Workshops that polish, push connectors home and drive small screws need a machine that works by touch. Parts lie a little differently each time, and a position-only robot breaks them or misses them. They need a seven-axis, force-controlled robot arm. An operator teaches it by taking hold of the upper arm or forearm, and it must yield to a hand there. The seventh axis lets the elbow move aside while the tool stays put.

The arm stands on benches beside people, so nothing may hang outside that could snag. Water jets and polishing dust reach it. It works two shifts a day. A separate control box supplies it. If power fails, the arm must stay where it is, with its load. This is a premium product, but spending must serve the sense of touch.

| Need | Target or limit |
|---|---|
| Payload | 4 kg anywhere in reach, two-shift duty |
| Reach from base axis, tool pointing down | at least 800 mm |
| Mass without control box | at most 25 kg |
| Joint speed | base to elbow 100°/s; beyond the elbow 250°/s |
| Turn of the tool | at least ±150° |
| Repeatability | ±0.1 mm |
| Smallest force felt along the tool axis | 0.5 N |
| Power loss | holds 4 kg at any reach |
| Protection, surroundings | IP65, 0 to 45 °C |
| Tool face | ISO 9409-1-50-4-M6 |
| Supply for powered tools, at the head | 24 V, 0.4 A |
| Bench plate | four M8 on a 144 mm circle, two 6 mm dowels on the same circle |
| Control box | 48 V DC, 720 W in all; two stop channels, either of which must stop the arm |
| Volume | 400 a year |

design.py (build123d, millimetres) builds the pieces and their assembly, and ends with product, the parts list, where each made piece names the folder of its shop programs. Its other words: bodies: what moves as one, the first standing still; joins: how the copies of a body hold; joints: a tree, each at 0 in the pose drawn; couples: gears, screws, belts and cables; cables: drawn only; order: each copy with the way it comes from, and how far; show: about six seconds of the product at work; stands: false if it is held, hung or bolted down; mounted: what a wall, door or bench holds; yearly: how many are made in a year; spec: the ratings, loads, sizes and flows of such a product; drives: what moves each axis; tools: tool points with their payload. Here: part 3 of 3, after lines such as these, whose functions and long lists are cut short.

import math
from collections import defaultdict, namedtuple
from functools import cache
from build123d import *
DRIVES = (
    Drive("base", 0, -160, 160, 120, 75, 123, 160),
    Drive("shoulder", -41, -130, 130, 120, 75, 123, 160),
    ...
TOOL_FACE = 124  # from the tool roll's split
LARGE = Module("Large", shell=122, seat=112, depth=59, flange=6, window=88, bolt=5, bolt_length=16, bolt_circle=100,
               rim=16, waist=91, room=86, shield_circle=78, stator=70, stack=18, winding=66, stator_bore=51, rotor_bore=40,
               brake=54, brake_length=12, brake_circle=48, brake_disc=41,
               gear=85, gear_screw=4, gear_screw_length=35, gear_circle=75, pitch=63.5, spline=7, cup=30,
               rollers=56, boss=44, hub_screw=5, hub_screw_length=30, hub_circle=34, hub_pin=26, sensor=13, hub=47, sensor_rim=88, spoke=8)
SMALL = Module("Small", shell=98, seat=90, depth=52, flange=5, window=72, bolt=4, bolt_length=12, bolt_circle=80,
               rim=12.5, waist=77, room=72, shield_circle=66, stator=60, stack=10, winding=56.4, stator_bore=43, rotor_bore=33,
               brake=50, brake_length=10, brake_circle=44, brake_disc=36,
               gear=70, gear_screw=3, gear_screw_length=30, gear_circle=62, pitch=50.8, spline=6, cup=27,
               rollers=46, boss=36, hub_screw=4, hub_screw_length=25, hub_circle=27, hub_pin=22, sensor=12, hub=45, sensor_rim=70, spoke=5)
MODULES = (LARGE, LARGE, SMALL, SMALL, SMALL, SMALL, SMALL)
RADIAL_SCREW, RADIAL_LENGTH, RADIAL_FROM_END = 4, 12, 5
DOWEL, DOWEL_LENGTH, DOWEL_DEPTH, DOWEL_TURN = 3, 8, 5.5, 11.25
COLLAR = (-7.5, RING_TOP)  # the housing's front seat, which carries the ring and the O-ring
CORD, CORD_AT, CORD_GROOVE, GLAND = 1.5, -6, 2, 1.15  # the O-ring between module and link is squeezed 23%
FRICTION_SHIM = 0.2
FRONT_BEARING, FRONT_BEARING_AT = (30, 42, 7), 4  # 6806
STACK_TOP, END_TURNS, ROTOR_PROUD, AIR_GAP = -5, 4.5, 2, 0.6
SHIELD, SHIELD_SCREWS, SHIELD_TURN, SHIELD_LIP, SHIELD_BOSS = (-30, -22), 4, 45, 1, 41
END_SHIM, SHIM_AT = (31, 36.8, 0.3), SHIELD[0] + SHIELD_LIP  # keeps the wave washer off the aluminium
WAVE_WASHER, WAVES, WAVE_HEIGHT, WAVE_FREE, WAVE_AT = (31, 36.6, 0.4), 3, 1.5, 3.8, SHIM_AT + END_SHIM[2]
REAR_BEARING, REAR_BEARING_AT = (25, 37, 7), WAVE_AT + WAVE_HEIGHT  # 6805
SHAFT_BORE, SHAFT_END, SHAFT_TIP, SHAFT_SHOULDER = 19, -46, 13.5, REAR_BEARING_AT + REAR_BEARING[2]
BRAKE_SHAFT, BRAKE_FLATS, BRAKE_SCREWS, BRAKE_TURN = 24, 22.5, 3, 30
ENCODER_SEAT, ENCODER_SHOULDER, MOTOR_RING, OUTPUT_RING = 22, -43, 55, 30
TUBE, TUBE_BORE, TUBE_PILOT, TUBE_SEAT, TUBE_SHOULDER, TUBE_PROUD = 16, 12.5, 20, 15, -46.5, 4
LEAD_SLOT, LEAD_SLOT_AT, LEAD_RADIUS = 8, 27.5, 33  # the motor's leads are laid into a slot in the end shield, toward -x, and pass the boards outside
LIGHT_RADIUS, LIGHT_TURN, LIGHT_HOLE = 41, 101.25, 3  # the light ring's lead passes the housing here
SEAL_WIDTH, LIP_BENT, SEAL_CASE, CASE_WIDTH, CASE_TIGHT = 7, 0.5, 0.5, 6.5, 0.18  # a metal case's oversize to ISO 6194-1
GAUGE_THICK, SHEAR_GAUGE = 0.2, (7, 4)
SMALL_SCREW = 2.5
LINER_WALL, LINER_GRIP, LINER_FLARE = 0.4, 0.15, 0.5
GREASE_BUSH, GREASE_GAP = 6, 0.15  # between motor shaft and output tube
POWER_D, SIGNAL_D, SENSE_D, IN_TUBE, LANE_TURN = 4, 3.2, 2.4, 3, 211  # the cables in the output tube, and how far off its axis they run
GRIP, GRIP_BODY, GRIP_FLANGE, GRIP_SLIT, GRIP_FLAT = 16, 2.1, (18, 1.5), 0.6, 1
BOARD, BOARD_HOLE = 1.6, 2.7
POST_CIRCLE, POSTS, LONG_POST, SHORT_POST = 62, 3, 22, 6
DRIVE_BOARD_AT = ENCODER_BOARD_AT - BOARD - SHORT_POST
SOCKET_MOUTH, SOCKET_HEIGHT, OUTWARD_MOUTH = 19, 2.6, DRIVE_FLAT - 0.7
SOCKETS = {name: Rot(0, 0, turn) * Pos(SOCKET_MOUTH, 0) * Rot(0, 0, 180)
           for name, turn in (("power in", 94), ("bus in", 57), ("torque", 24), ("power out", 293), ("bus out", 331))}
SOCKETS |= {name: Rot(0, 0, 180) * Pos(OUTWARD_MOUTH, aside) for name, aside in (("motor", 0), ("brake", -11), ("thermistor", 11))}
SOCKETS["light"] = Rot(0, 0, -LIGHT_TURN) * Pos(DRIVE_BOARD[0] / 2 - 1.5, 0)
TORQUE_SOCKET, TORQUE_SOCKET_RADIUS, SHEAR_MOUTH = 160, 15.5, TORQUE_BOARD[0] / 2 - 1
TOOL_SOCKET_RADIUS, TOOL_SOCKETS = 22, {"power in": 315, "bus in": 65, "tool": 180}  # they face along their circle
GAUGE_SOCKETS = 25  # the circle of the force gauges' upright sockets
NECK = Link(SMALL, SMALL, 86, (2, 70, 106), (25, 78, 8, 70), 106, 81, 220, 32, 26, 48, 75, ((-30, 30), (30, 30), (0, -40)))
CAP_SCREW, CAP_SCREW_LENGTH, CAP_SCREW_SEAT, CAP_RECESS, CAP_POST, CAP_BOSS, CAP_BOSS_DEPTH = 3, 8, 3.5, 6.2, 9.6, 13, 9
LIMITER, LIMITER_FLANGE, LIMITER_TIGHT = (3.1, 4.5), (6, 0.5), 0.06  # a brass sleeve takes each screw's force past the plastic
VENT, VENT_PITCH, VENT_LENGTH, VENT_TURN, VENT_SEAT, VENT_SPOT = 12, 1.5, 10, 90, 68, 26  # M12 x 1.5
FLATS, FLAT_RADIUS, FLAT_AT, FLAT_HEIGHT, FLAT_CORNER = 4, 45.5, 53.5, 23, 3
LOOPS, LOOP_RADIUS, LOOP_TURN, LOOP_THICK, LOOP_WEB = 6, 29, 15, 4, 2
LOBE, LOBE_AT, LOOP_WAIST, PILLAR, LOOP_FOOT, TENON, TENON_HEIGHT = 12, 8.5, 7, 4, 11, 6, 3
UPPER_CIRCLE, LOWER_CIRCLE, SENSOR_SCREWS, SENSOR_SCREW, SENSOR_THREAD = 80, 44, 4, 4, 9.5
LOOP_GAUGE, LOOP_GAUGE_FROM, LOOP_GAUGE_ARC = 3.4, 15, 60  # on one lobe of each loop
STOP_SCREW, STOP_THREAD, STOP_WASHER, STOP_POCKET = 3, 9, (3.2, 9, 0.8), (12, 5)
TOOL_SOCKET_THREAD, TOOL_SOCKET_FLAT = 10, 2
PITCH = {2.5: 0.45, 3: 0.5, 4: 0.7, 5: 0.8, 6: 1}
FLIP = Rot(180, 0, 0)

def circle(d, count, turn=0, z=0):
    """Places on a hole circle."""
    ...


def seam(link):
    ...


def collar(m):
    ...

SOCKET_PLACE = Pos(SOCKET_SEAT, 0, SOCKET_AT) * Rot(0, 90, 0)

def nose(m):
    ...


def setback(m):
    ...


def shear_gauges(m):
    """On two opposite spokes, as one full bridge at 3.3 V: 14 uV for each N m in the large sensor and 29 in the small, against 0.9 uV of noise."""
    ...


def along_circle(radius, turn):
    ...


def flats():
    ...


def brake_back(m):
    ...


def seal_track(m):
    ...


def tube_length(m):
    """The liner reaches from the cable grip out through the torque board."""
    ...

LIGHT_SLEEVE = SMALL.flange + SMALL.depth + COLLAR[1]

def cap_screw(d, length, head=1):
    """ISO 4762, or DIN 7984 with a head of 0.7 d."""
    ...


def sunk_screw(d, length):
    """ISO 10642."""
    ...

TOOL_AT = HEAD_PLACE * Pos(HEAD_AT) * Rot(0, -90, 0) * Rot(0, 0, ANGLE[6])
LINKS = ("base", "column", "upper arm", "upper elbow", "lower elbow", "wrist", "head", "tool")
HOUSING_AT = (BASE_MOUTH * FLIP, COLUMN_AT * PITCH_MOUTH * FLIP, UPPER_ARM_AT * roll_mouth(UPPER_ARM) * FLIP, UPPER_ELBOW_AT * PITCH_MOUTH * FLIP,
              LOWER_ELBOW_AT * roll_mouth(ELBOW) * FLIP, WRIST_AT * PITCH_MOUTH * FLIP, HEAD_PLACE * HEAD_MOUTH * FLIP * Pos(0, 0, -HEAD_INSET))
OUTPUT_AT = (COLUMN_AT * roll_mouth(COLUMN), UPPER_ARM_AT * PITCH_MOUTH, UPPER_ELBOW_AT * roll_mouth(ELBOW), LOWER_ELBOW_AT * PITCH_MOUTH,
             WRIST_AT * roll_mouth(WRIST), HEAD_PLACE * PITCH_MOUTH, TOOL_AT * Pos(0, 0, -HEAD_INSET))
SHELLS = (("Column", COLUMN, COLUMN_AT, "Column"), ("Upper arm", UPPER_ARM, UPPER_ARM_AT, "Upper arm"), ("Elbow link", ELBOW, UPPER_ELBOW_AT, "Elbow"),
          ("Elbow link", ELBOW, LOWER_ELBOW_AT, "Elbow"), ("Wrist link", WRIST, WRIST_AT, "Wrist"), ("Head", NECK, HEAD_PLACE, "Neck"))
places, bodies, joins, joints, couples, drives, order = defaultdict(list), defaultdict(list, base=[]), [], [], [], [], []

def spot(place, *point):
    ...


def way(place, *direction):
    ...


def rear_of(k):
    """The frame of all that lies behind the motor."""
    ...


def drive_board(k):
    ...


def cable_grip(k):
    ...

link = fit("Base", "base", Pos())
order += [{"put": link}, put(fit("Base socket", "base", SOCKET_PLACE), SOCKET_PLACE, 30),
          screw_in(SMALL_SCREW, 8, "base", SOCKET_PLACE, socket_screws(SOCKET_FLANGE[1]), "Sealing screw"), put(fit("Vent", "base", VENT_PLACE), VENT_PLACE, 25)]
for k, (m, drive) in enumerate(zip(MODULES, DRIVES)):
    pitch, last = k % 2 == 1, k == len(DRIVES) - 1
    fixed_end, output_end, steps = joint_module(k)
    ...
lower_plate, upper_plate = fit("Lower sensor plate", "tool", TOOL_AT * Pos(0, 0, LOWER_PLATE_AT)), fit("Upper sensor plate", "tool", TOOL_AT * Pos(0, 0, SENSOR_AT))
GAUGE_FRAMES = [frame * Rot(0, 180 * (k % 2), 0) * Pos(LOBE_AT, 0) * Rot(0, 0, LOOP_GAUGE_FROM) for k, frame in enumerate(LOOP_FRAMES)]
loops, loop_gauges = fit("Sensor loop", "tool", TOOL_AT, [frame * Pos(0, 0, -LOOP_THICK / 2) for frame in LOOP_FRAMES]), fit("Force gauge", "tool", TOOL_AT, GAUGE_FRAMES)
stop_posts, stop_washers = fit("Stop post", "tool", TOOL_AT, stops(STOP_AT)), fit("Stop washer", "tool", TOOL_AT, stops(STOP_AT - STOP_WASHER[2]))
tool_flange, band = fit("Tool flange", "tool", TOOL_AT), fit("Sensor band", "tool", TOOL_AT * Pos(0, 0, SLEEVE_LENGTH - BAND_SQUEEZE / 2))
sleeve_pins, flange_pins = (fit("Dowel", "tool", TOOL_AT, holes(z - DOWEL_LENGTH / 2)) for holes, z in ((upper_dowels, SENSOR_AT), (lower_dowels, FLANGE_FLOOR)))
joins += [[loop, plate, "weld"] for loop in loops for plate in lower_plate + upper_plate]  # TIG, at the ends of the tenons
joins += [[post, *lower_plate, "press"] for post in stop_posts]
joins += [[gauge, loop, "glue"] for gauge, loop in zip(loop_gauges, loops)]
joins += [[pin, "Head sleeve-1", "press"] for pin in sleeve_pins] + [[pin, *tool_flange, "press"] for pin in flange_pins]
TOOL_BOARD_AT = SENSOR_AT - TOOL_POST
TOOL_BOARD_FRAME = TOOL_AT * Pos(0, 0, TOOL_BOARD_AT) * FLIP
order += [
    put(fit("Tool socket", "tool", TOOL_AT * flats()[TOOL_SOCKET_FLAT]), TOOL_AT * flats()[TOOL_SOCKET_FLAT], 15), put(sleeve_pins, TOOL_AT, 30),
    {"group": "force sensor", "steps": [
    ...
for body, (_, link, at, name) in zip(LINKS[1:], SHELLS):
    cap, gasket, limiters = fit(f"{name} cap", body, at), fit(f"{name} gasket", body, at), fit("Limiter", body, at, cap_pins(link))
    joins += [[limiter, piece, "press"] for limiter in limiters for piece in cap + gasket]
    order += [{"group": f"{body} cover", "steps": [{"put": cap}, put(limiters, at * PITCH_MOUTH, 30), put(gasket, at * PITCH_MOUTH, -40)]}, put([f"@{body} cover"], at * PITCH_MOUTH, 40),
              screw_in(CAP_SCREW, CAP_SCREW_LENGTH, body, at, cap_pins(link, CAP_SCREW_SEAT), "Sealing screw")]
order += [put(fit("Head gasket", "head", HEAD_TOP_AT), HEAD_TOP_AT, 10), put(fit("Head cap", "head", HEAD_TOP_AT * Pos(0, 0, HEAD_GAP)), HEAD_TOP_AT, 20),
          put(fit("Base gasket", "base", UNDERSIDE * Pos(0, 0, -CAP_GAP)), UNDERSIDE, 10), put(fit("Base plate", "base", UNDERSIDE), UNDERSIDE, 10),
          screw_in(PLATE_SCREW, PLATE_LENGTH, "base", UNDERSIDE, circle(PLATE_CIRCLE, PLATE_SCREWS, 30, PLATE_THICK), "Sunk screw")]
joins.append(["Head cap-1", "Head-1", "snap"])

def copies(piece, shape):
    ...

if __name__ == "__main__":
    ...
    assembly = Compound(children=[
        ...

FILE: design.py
        *copies("Sunk screw M3x10", sunk_screw(3, 10)),  # Sunk screw M3x10
        *copies("Sealing screw M2.5x8", cap_screw(2.5, 8)),  # Sealing screw M2.5x8
        *copies("Sealing screw M3x8", cap_screw(3, 8)),  # Sealing screw M3x8
        *copies("Sealing screw M4x12", cap_screw(4, 12)),  # Sealing screw M4x12
        *copies("Sealing sunk screw M4x12", sunk_screw(4, 12)),  # Sealing sunk screw M4x12
    ])


# ================================================================ cables
POWER, BUS, PHASES = (POWER_D, "orange rubber"), (SIGNAL_D, "green rubber"), (3.2, "black rubber")
SENSE, PAIR, FINE = (SENSE_D, "grey rubber"), (2, "red rubber"), (1, "white rubber")
LANES, BEND, PLUG_HEIGHT = ("power out", "bus out", "torque"), 13, 4.3  # the cables' order round the grip; their bends' radius; an upright socket
LOOP_RADII = {"power": 27, "bus": 22.5}  # a service loop lets a plug be mated outside its casting, and takes up twist


def via(body, frame, point, direction):
    return [body, spot(frame, *point), way(frame, *direction)]


def backward(points):
    return [[body, point, [-v for v in direction]] for body, point, direction in reversed(points)]


def cable(kind, points):
    return {"d": kind[0], "finish": kind[1], "through": points}


def coil(body, frame, start, turn, radii, heights):
    """Points along a spiral round the frame's z, from an angle on through a turn."""
    steps, (inner, outer), (low, high) = math.ceil(turn / 60), radii, heights
    along = [(start + turn * k / steps, inner + (outer - inner) * k / steps, low + (high - low) * k / steps) for k in range(steps + 1)]
    return [via(body, frame * Rot(0, 0, angle), (r, 0, z), (outer - inner, r * math.radians(turn), high - low)) for angle, r, z in along]


def into_loop(body, frame, radius):
    """From the output tube's mouth up the frame's z, and out into a loop that starts on its x."""
    return [via(body, frame * Rot(0, 0, -60), (0.55 * radius, 0, -2), (1, 0.45, 0.45)), via(body, frame * Rot(0, 0, -35), (0.85 * radius, 0, 1), (1, 1.8, 0.1))]


def mouth_of(body, board, socket):
    return via(body, board * socket, (0, 0, BOARD + SOCKET_HEIGHT), (1, 0, 0))


def from_socket(body, board, socket):
    """Out of a socket that faces the board's middle, and round a quarter bend up the axis."""
    return [mouth_of(body, board, socket), via(body, board * socket, (BEND + 3, 0, BOARD + SOCKET_HEIGHT + BEND), (0, 0, 1))]


def through_module(k, socket):
    """From the drive board through the grip and down the output tube, whose other end leaves the cables free; they lie straight in the middle of the joint's range."""
    lane, twist = 120 * LANES.index(socket), DRIVES[k].stands - (DRIVES[k].low + DRIVES[k].high) / 2
    mouth, hole = SOCKETS[socket].position, Vector(IN_TUBE, 0).rotate(Axis.Z, LANE_TURN + lane)
    return [mouth_of(LINKS[k], drive_board(k), SOCKETS[socket]),
            via(LINKS[k], drive_board(k), hole + (mouth - hole) / 4 + (0, 0, BOARD), (hole - mouth).normalized() - (0, 0, 1)),
            via(LINKS[k], cable_grip(k) * Rot(0, 0, lane), (IN_TUBE, 0, -GRIP_BODY - 1), (0, 0, -1)),
            via(LINKS[k + 1], HOUSING_AT[k] * Rot(0, 0, twist - LANE_TURN - lane), (IN_TUBE, 0, MODULES[k].depth + BOARD), (0, 0, 1))]


def torque_leads(k):
    """A slack turn over the torque board, and the two gauges' own leads."""
    m, body = MODULES[k], LINKS[k + 1]
    board = OUTPUT_AT[k] * Pos(0, 0, m.depth)
    lead = through_module(k, "torque") + backward([mouth_of(body, board, along_circle(TORQUE_SOCKET_RADIUS, TORQUE_SOCKET)), *coil(body, board, TORQUE_SOCKET + 80, 120, (19, 20), (7.5, 9)),
                                                   via(body, board * Rot(0, 0, TORQUE_SOCKET + 260), (12, 0, 10), (-1, 0.6, 0))])
    return [cable(SENSE, lead)] + [cable(FINE, [via(body, OUTPUT_AT[k] * gauge, (SHEAR_GAUGE[0] / 2 - 1, 0, GAUGE_THICK), (0, 0, 1)),
                                                via(body, board * Rot(gauge.orientation), (SHEAR_MOUTH, 0, BOARD + 1.5), (-1, 0, 0))]) for gauge in shear_gauges(m)]


def section_of_harness(k, name, side):
    """From module k through the link after it to the next board."""
    body, x, radius = LINKS[k + 1], 3 * side, LOOP_RADII[name]
    points = through_module(k, f"{name} out")
    if body == "tool":
        turn = TOOL_SOCKETS[f"{name} in"]
        return points + into_loop(body, TOOL_BOARD_FRAME * Rot(0, 0, turn) * Pos(0, 0, 23) * FLIP, radius - 1) + backward(to_tool_board(turn, 360, (radius - 1, 23)))
    _, link, at, _ = SHELLS[k]
    board, socket, over = drive_board(k + 1), SOCKETS[f"{name} in"], seam(link) + 11
    rim = link.pitch.shell / 2 - 4
    if link is NECK:
        points += [via(body, at, (12 + x, over, 18 - x), (0.55, 0, 0.83)), via(body, at, (25 + x, over - 6, 44), (0.25, -0.35, 0.9)),
                   via(body, at, (34, 49.5 + x, 72 - x), (0.15, 0.1, 1))]
    elif k % 2:
        loop = OUTPUT_AT[k] * Rot(0, 0, 210 + 20 * side) * Pos(0, 0, over + 3)
        points += into_loop(body, loop, radius) + coil(body, loop, 0, 330 - 20 * side, (radius, radius), (0, -5))
        return points + [via(body, at, (x, over, rim), (0, 0, 1))] + backward(from_socket(body, board, socket))
    else:
        points += [via(body, at, (x, over + 1, rim + 4), (0, 0, -1)), via(body, at, (x, setback(link.pitch) + 11 - DRIVE_BOARD_AT, 14), (0, 0, -1))]
    return points + backward([mouth_of(body, board, socket)])


def to_tool_board(turn, through, end):
    """From one of its sockets, a service loop winds up the sleeve to a radius and a height."""
    start = mouth_of("tool", TOOL_BOARD_FRAME, along_circle(TOOL_SOCKET_RADIUS, turn))
    return [start] + coil("tool", TOOL_BOARD_FRAME, turn + 60, through - 60, (TOOL_SOCKET_RADIUS + 2, end[0]), (8, end[1]))

def leads_of_module(k):
    """They pass brake and boards outside, and bend into sockets on the drive board's open face."""
    m, on, back = MODULES[k], LINKS[k], rear_of(k)
    coils, cheek = (m.winding + m.stator_bore) / 4 + 1, Rot(0, 0, 20) * Pos(-m.brake / 2, 0, brake_back(m) + 3)

    def plugged(name):
        socket = drive_board(k) * SOCKETS[name]
        radius = math.sqrt(LEAD_RADIUS ** 2 - SOCKETS[name].position.Y ** 2) - OUTWARD_MOUTH
        return backward([mouth_of(on, drive_board(k), SOCKETS[name]), via(on, socket, (radius, 0, BOARD + SOCKET_HEIGHT - 10), (0, 0, -1))])

    start = lambda y: via(on, back, (-coils, y, STACK_TOP - SMALL.stack - END_TURNS), (0, 0, -1))
    return [cable(PHASES, [start(-1), via(on, back, (-LEAD_RADIUS, -0.5, SHIELD[0] - 7), (0, 0, -1)), *plugged("motor")]),
            cable(FINE, [start(2.5), via(on, back, (1 - LEAD_RADIUS, 3, SHIELD[0] - 3), (0, 0, -1)), *plugged("thermistor")]),
            cable(PAIR, [via(on, back * cheek, (0, 0, 0), (-1, 0, -1)), *plugged("brake")]), *torque_leads(k)]


# Each cable is loose fine-strand PTFE cores in a braid, drawn as one round cable
# It is gripped once in each module, and laced there to the cable that arrives; a joint's twist spreads over the 260 to 400 between two grips.
# Supply: 48 V, 15 A, fused in the control box, which also holds the braking resistor and keeps all drives together within 720 W. Shoulder and elbow, lifting 4 kg at full
# speed and reach, take 620 W with brakes and boards. From the base socket the power cable (4 x 0.75 mm2, two contacts a pole) runs from drive board to drive board and ends at the tool board.
# The bus cable runs beside it with the CAN FD pair and both 24 V stop channels, which the control box opens once it has ramped the drives down, or after 0.5 s;
# its buffer holds the 48 V up for that ramp when the mains fail. Channel A shuts down each board's gate drivers and the brake's low side; channel B cuts the 12 V of both.
# The controller can only read them. It has an enable of its own, pulled low in reset as the brake's release is, and a latch trips bridge and brake at 14 A.
# Each drive board makes 12 V, 0.7 A (gate drivers, brake, encoder board) and 3.3 V, 0.15 A (controller, torque board) from the 48 V.
# Motors: 7.5 A rms (large) and 5.5 A rms (small) at peak torque, from the board's bridge by the three-core lead; a thermistor in each winding has its own pair.
# Brakes: 12 V, 0.42 and 0.3 A, by the pair. Encoders: both readers are on the encoder board, which makes their 5 V and plugs into the drive board.
# Torque sensors: the gauges plug into the torque board, one by a three-way housing and the other by a four-way, and that by the four-core lead through the output tube into the drive board.
# Light strip: 12 V, 0.1 A, from the last drive board, by a three-way plug that the brake's socket doesn't take. Force gauges (2.5 V) and tool socket (24 V, 0.5 A, by a switch that limits at 0.6 A, with an RS-485 port of its own): on the tool board.
cables = []
for kind, name, side in ((POWER, "power", -1), (BUS, "bus", 1)):
    cables.append(cable(kind, [via("base", SOCKET_PLACE, (0, 3 * side, -10), (0, 0, -1))] + backward(from_socket("base", drive_board(0), SOCKETS[f"{name} in"]))))
    cables += [cable(kind, section_of_harness(k, name, side)) for k in range(len(DRIVES))]
for k in range(len(DRIVES)):
    cables += leads_of_module(k)
LIGHT_FRAME = HOUSING_AT[-1] * Rot(0, 0, LIGHT_TURN)
cables.append(cable(PAIR, [via("head", LIGHT_FRAME, (38.7, 0, 17), (0, 0, -1)), via("head", LIGHT_FRAME, (LIGHT_RADIUS, 0, COLLAR[1] + 2), (0, 0, -1)),
                           via("head", LIGHT_FRAME, (LIGHT_RADIUS, 0, -SMALL.depth - SMALL.flange), (0, 0, -1)), *backward([mouth_of("head", drive_board(-1), SOCKETS["light"])])]))
cables.append(cable(SENSE, to_tool_board(TOOL_SOCKETS["tool"], 270, (17, TOOL_BOARD_AT - FLAT_AT)) + [via("tool", TOOL_AT * flats()[TOOL_SOCKET_FLAT], (0, 0, -11), (0, 0, 1))]))
for k, (frame, socket) in enumerate(zip(GAUGE_FRAMES, circle(GAUGE_SOCKETS, LOOPS, LOOP_TURN, TOOL_BOARD_AT + PLUG_HEIGHT))):
    tab = TOOL_AT * frame * Rot(0, 0, LOOP_GAUGE_ARC / 2)
    cables.append(cable(FINE, [via("tool", tab, (LOBE / 2 + GAUGE_THICK + FINE[0] / 2, 0, 0), (0, 0, -(-1) ** k)), via("tool", TOOL_AT * socket, (0, 0, 0), (0, 0, -1))]))


# ================================================================ product
def made(name, material, finish, **more):
    return {name: {"folder": name.lower().replace(" ", "_"), "material": material, "finish": finish, **more}}


def bought(name, sold_as, material, finish, grams, **more):
    return {name: {"bought": sold_as, "material": material, "finish": finish, "grams": grams, **more}}


def thread(d, male, start, end, pitch=None):
    return {"male": male, "d": d, "pitch": pitch or PITCH[d], "from": list(start), "to": list(end)}


SILVER, WHITE, TEAL = "#c9ccd1 paint", "#f2f2f2 plastic", "#5fd0d2 plastic"
pieces = {}
for name in ("Base", "Column", "Upper arm", "Elbow link", "Wrist link", "Head"):
    pieces |= made(name, "aluminium A356", SILVER)  # heat treated to T6 before it is machined
for name in ("Column", "Upper arm", "Elbow", "Wrist", "Neck", "Head"):
    pieces |= made(f"{name} cap", "PC-ABS", WHITE) | made(f"{name} gasket", "foam" if name == "Head" else "silicone", "#e4e4e4 rubber")
for name in ("Drive board", "Encoder board", "Torque board", "Tool board"):
    pieces |= made(name, "FR4", "green")
# Plates and loops are welded, hardened and tempered as one to 35 HRC (yield 980 MPa), and then ground on both outer faces and in the holes for dowels and stops.
# The posts, turned from the bar as sold, and the gauges are fitted after that.
for name in ("Upper sensor plate", "Lower sensor plate", "Sensor loop", "Stop post"):
    pieces |= made(name, "alloy steel 42CrMo4", "steel")
pieces |= (made("Base plate", "aluminium 5052-H32", "aluminium") | made("Base gasket", "silicone", "#e4e4e4 rubber") | made("Head sleeve", "aluminium 6061-T6", SILVER)
           | made("Light ring", "PC", TEAL) | made("Sensor band", "silicone", "#a9aba8 rubber") | made("Tool flange", "aluminium 7075-T6", "aluminium")
           | made("Tool roll housing", "aluminium 6061-T6", "aluminium") | made("Cable grip", "silicone", "black rubber"))
for m, size, motor_sold, (coil_grams, rotor_grams), (outer_grams, inner_grams) in ((LARGE, 25, "70 x 18, bore 40, 1.25 N m", (292, 113), (400, 190)),
                                                                                  (SMALL, 20, "60 x 10, bore 33, 0.5 N m", (138, 54), (235, 105))):
    motor, bearing = f"frameless torque motor {motor_sold}, 48 V, with thermistor", f"sealed crossed roller bearing for flat strain wave set {size}, {TUBE_PILOT} x {m.gear}"
    pieces |= (made(f"{m.name} housing", "aluminium 6061-T6", "aluminium") | made(f"{m.name} end shield", "aluminium 6061-T6", "aluminium")
               | made(f"{m.name} motor shaft", "alloy steel 42CrMo4", "steel") | made(f"{m.name} output tube", "alloy steel 42CrMo4", "steel")
               | made(f"{m.name} torque sensor", "aluminium 7075-T6", "aluminium") | made(f"{m.name} ring", "PC", TEAL)
               | bought(f"{m.name} stator", motor, "laminated steel and copper", "copper", coil_grams) | bought(f"{m.name} rotor", motor, "steel ring with neodymium magnets", "nickel", rotor_grams)
               | bought(f"{m.name} output bearing outer ring", bearing, "bearing steel", "ground steel", outer_grams)
               | bought(f"{m.name} output bearing inner ring", bearing, "bearing steel", "ground steel", inner_grams)
               | bought(f"{m.name} friction shim", f"diamond-coated friction shim for strain wave set {size}, {TUBE_PILOT} x {m.boss} x {FRICTION_SHIM}", "steel", "nickel", round(m.boss / 30, 1))
               | bought(f"{m.name} seal case", f"seal wear sleeve {seal_track(m):g} x {collar(m)} x {CASE_WIDTH}, hardened stainless, bore polished", "stainless steel", "stainless steel", round(m.seat / 12))
               | {f"{m.name} O-ring": {"bought": f"ORING {collar(m) - 3}x{CORD}"}, f"{m.name} hub dowel": {"bought": f"ISO2338 {DOWEL}x{m.hub_pin}"}})
for name, m, on in (("Large", LARGE, nose(LARGE)), ("Small", SMALL, nose(SMALL)), ("Tool roll", SMALL, SMALL.gear)):
    pieces |= bought(f"{name} seal", f"rotary seal {on} x {seal_track(m):g} x {SEAL_WIDTH}, low-friction FKM, lip outside", "rubber FKM", "black rubber", round(m.seat / 7))
for m, size, drive, peak, grams in ((LARGE, 25, DRIVES[0], 123, (115, 28, 100)), (SMALL, 20, DRIVES[2], 64, (68, 16, 48)), (SMALL, 20, DRIVES[4], 57, (68, 16, 48))):
    for part, weight in zip(("circular spline", "flexspline", "wave generator"), grams):
        pieces |= bought(f"{m.name} {drive.ratio} {part}", f"strain wave reducer, flat cup set {size}, {drive.ratio} to 1, {drive.rated} N m, peak {peak} N m", "alloy steel", "bright steel", weight)
# Only the inner rings are tight. They take about 12 um of the 13 to 28 that C3 leaves, and the wave washer takes up the rest.
for name, kind, size, grams in (("Front", "6806-2RS", FRONT_BEARING, (15, 10)), ("Rear", "6805-2Z", REAR_BEARING, (13, 9))):
    for ring, weight in zip(("outer", "inner"), grams):
        pieces |= bought(f"{name} bearing {ring} ring", "ball bearing {}/C3, {} x {} x {}".format(kind, *size), "bearing steel", "ground steel", weight)
pieces |= bought("End shim", "shim washer {} x {} x {}".format(*END_SHIM), "steel", "steel", 0.7)
pieces |= bought("Wave washer", "wave washer {} x {} x {}, free height {}, 55 N".format(*WAVE_WASHER, WAVE_FREE), "spring steel", "bright steel", 0.9, flexible=True)
# They are holding brakes, and close at rest: 112 N m at the shoulder and 56 at the elbow, and with the gear's friction 165, 82 and 51 at the wrist.
# Only a drive's own fault closes one in motion. At full speed, load and reach the gear then sees up to 205 or 99 N m, over its momentary 152 or 76: the stop is logged, and the gear inspected.
for m, rating, grams in ((LARGE, "0.7 N m, 12 V 5 W", (115, 18)), (SMALL, "0.35 N m, 12 V 3.5 W", (75, 13))):
    sold_as = f"spring-applied brake {rating}, thin, bore {BRAKE_SHAFT}, {m.brake} x {m.brake_length}"
    pieces |= bought(f"{m.name} brake", sold_as, "steel, copper coil", "blackened steel", grams[0]) | bought(f"{m.name} brake disc", sold_as, "steel with friction lining", "steel", grams[1])
for name, d, bore, pairs, bits, grams in (("Motor", MOTOR_RING, ENCODER_SEAT, 64, 19, 21), ("Output", OUTPUT_RING, TUBE_SEAT, 32, 18, 8)):
    pieces |= bought(f"{name} encoder ring", f"absolute magnetic encoder ring {d}, bore {bore}, axial, nonius {pairs}/{pairs - 1}, poles 1.28 wide, {bits} bit", "aluminium with magnetic track", "black plastic", grams)
pieces |= bought("Torque gauge", "foil strain gauge, shear half bridge 1 kOhm, for aluminium, with lead and plug", "constantan on polyimide", "#c98a3a plastic", 0.015)
pieces |= bought("Force gauge", "foil strain gauge, Poisson full bridge 1 kOhm, for steel, with lead and plug", "constantan on polyimide", "#c98a3a plastic", 0.01)
pieces |= bought("Limiter", f"flanged compression limiter for M{CAP_SCREW}, {LIMITER[1]} x {CAP_SCREW_SEAT}, knurled, brass", "brass", "brass", 0.3)
pieces |= bought("Stop washer", "washer ISO 7093 {} x {} x {}, 300 HV".format(*STOP_WASHER), "steel", "steel", 0.35)
pieces |= bought("Light strip", "flexible LED strip 12 V 1.2 W, 5 wide, 220 long", "polyimide, silicone", "white plastic", 2)
pieces |= bought("Base socket", "circular connector M23 hybrid, panel, square flange 25, 4 x 28 A + 6 signal, IP67, O-ring under its flange", "brass, nickel plated", "nickel", 55)
pieces |= bought("Tool socket", "screw-in socket M8, 4 contacts, thread M10 x 0.75, 30 V 3 A, IP67, O-ring under its flange", "brass, nickel plated", "nickel", 6,
                 threads=[thread(TOOL_SOCKET_THREAD, True, (0, 0, 0), (0, 0, -11), 0.75)])
pieces |= bought("Vent", f"membrane vent M{VENT}x{VENT_PITCH}, ePTFE, 4 l/min at 70 mbar, IP68, sealed under its hexagon", "PA6", "grey plastic", 3,
                 threads=[thread(VENT, True, (0, 0, 0), (0, 0, -VENT_LENGTH), VENT_PITCH)])
for name, d, length in (("Large tube liner", TUBE_BORE, tube_length(LARGE)), ("Small tube liner", TUBE_BORE, tube_length(SMALL)), ("Light lead sleeve", LIGHT_HOLE, LIGHT_SLEEVE)):
    pieces |= bought(name, f"PTFE sleeving {d} x {LINER_WALL}, {length:.0f} long", "PTFE", "white plastic", round(0.0027 * d * length, 1))
pieces |= bought("Grease bush", f"PTFE bush {TUBE} x {SHAFT_BORE} x {GREASE_BUSH}", "PTFE", "white plastic", 1)
for name, length in (("Long standoff", LONG_POST), ("Short standoff", SHORT_POST)):
    pieces |= bought(name, f"male-female hexagon standoff M2.5 x {length} + 6, 5 across flats, brass", "brass", "brass", round(0.19 * length, 1),
                     threads=[thread(SMALL_SCREW, True, (0, 0, 0), (0, 0, -6)), thread(SMALL_SCREW, False, (0, 0, length), (0, 0, length - min(length - 1.5, 5)))])
for m, grams in ((LARGE, 3.4), (SMALL, 1.7)):
    pieces |= bought(f"Low screw M{m.bolt}x{m.bolt_length}", f"low-head socket screw DIN 7984 M{m.bolt} x {m.bolt_length}, 10.9", "steel", "blackened steel", grams,
                     threads=[thread(m.bolt, True, (0, 0, 0), (0, 0, -m.bolt_length))])
pieces |= {"Dowel": {"bought": f"ISO2338 {DOWEL}x{DOWEL_LENGTH}"}}
for kind, standard, d, length, shank, grams in (("Sealing screw", "ISO 4762", SMALL_SCREW, 8, 0, 0.5), ("Sealing screw", "ISO 4762", CAP_SCREW, CAP_SCREW_LENGTH, 0, 0.8),
                                                ("Sealing screw", "ISO 4762", SENSOR_SCREW, 12, 0, 2), ("Sealing sunk screw", "ISO 10642", RADIAL_SCREW, RADIAL_LENGTH, 0.62 * RADIAL_SCREW, 1.3)):
    grade = "A4-80" if shank else "A2"
    pieces |= bought(f"{kind} M{d}x{length}", f"self-sealing socket screw {standard} M{d} x {length}, {grade}, O-ring under the head", "stainless steel", "stainless steel", grams,
                     threads=[thread(d, True, (0, 0, -shank), (0, 0, -length))])  # the O-ring is not drawn
pieces |= {name: {"bought": f"ISO4762 {name.split()[-1]}"} for name in places if name.startswith("Screw")}
pieces |= {name: {"bought": f"ISO10642 {name.split()[-1]}", "finish": "stainless steel"} for name in places if name.startswith("Sunk screw")}


def pose(seconds, *angles):
    return {"move": {drive.name: angle for drive, angle in zip(DRIVES, angles)}, "seconds": seconds}


product = {
    "name": "Seven-axis force-controlled robot arm, 4 kg",
    "yearly": 400,
    "pieces": pieces,
    "bodies": dict(bodies),
    "joins": joins,
    "joints": joints,
    "couples": couples,
    "drives": drives,
    "tools": [{"on": "Tool flange-1", "at": spot(TOOL_AT, 0, 0, TOOL_FACE), "payload_kg": 4}],
    "cables": cables,
    "order": order,
    "show": [pose(1.2, -25, -8, 0, 5, 0, 13, -90), pose(1.2, -25, -12, 0, 4, 0, 16, 100), pose(1.0, 0, 15, 0, -5, 0, -20, 0),
             pose(1.3, 30, 0, 25, 0, -45, 15, -40), pose(1.3, 45, -5, -20, -10, 40, 10, 40), pose(1.2, 0, 0, 0, 0, 0, 0, 0)],
    "stands": False,
    "mounted": ["Base-1"],
    "spec": {"grams": 23000, "volts": 48, "watts": 720, "ip": 65, "mates": [["Tool flange-1", "PCD 50"]]},
}
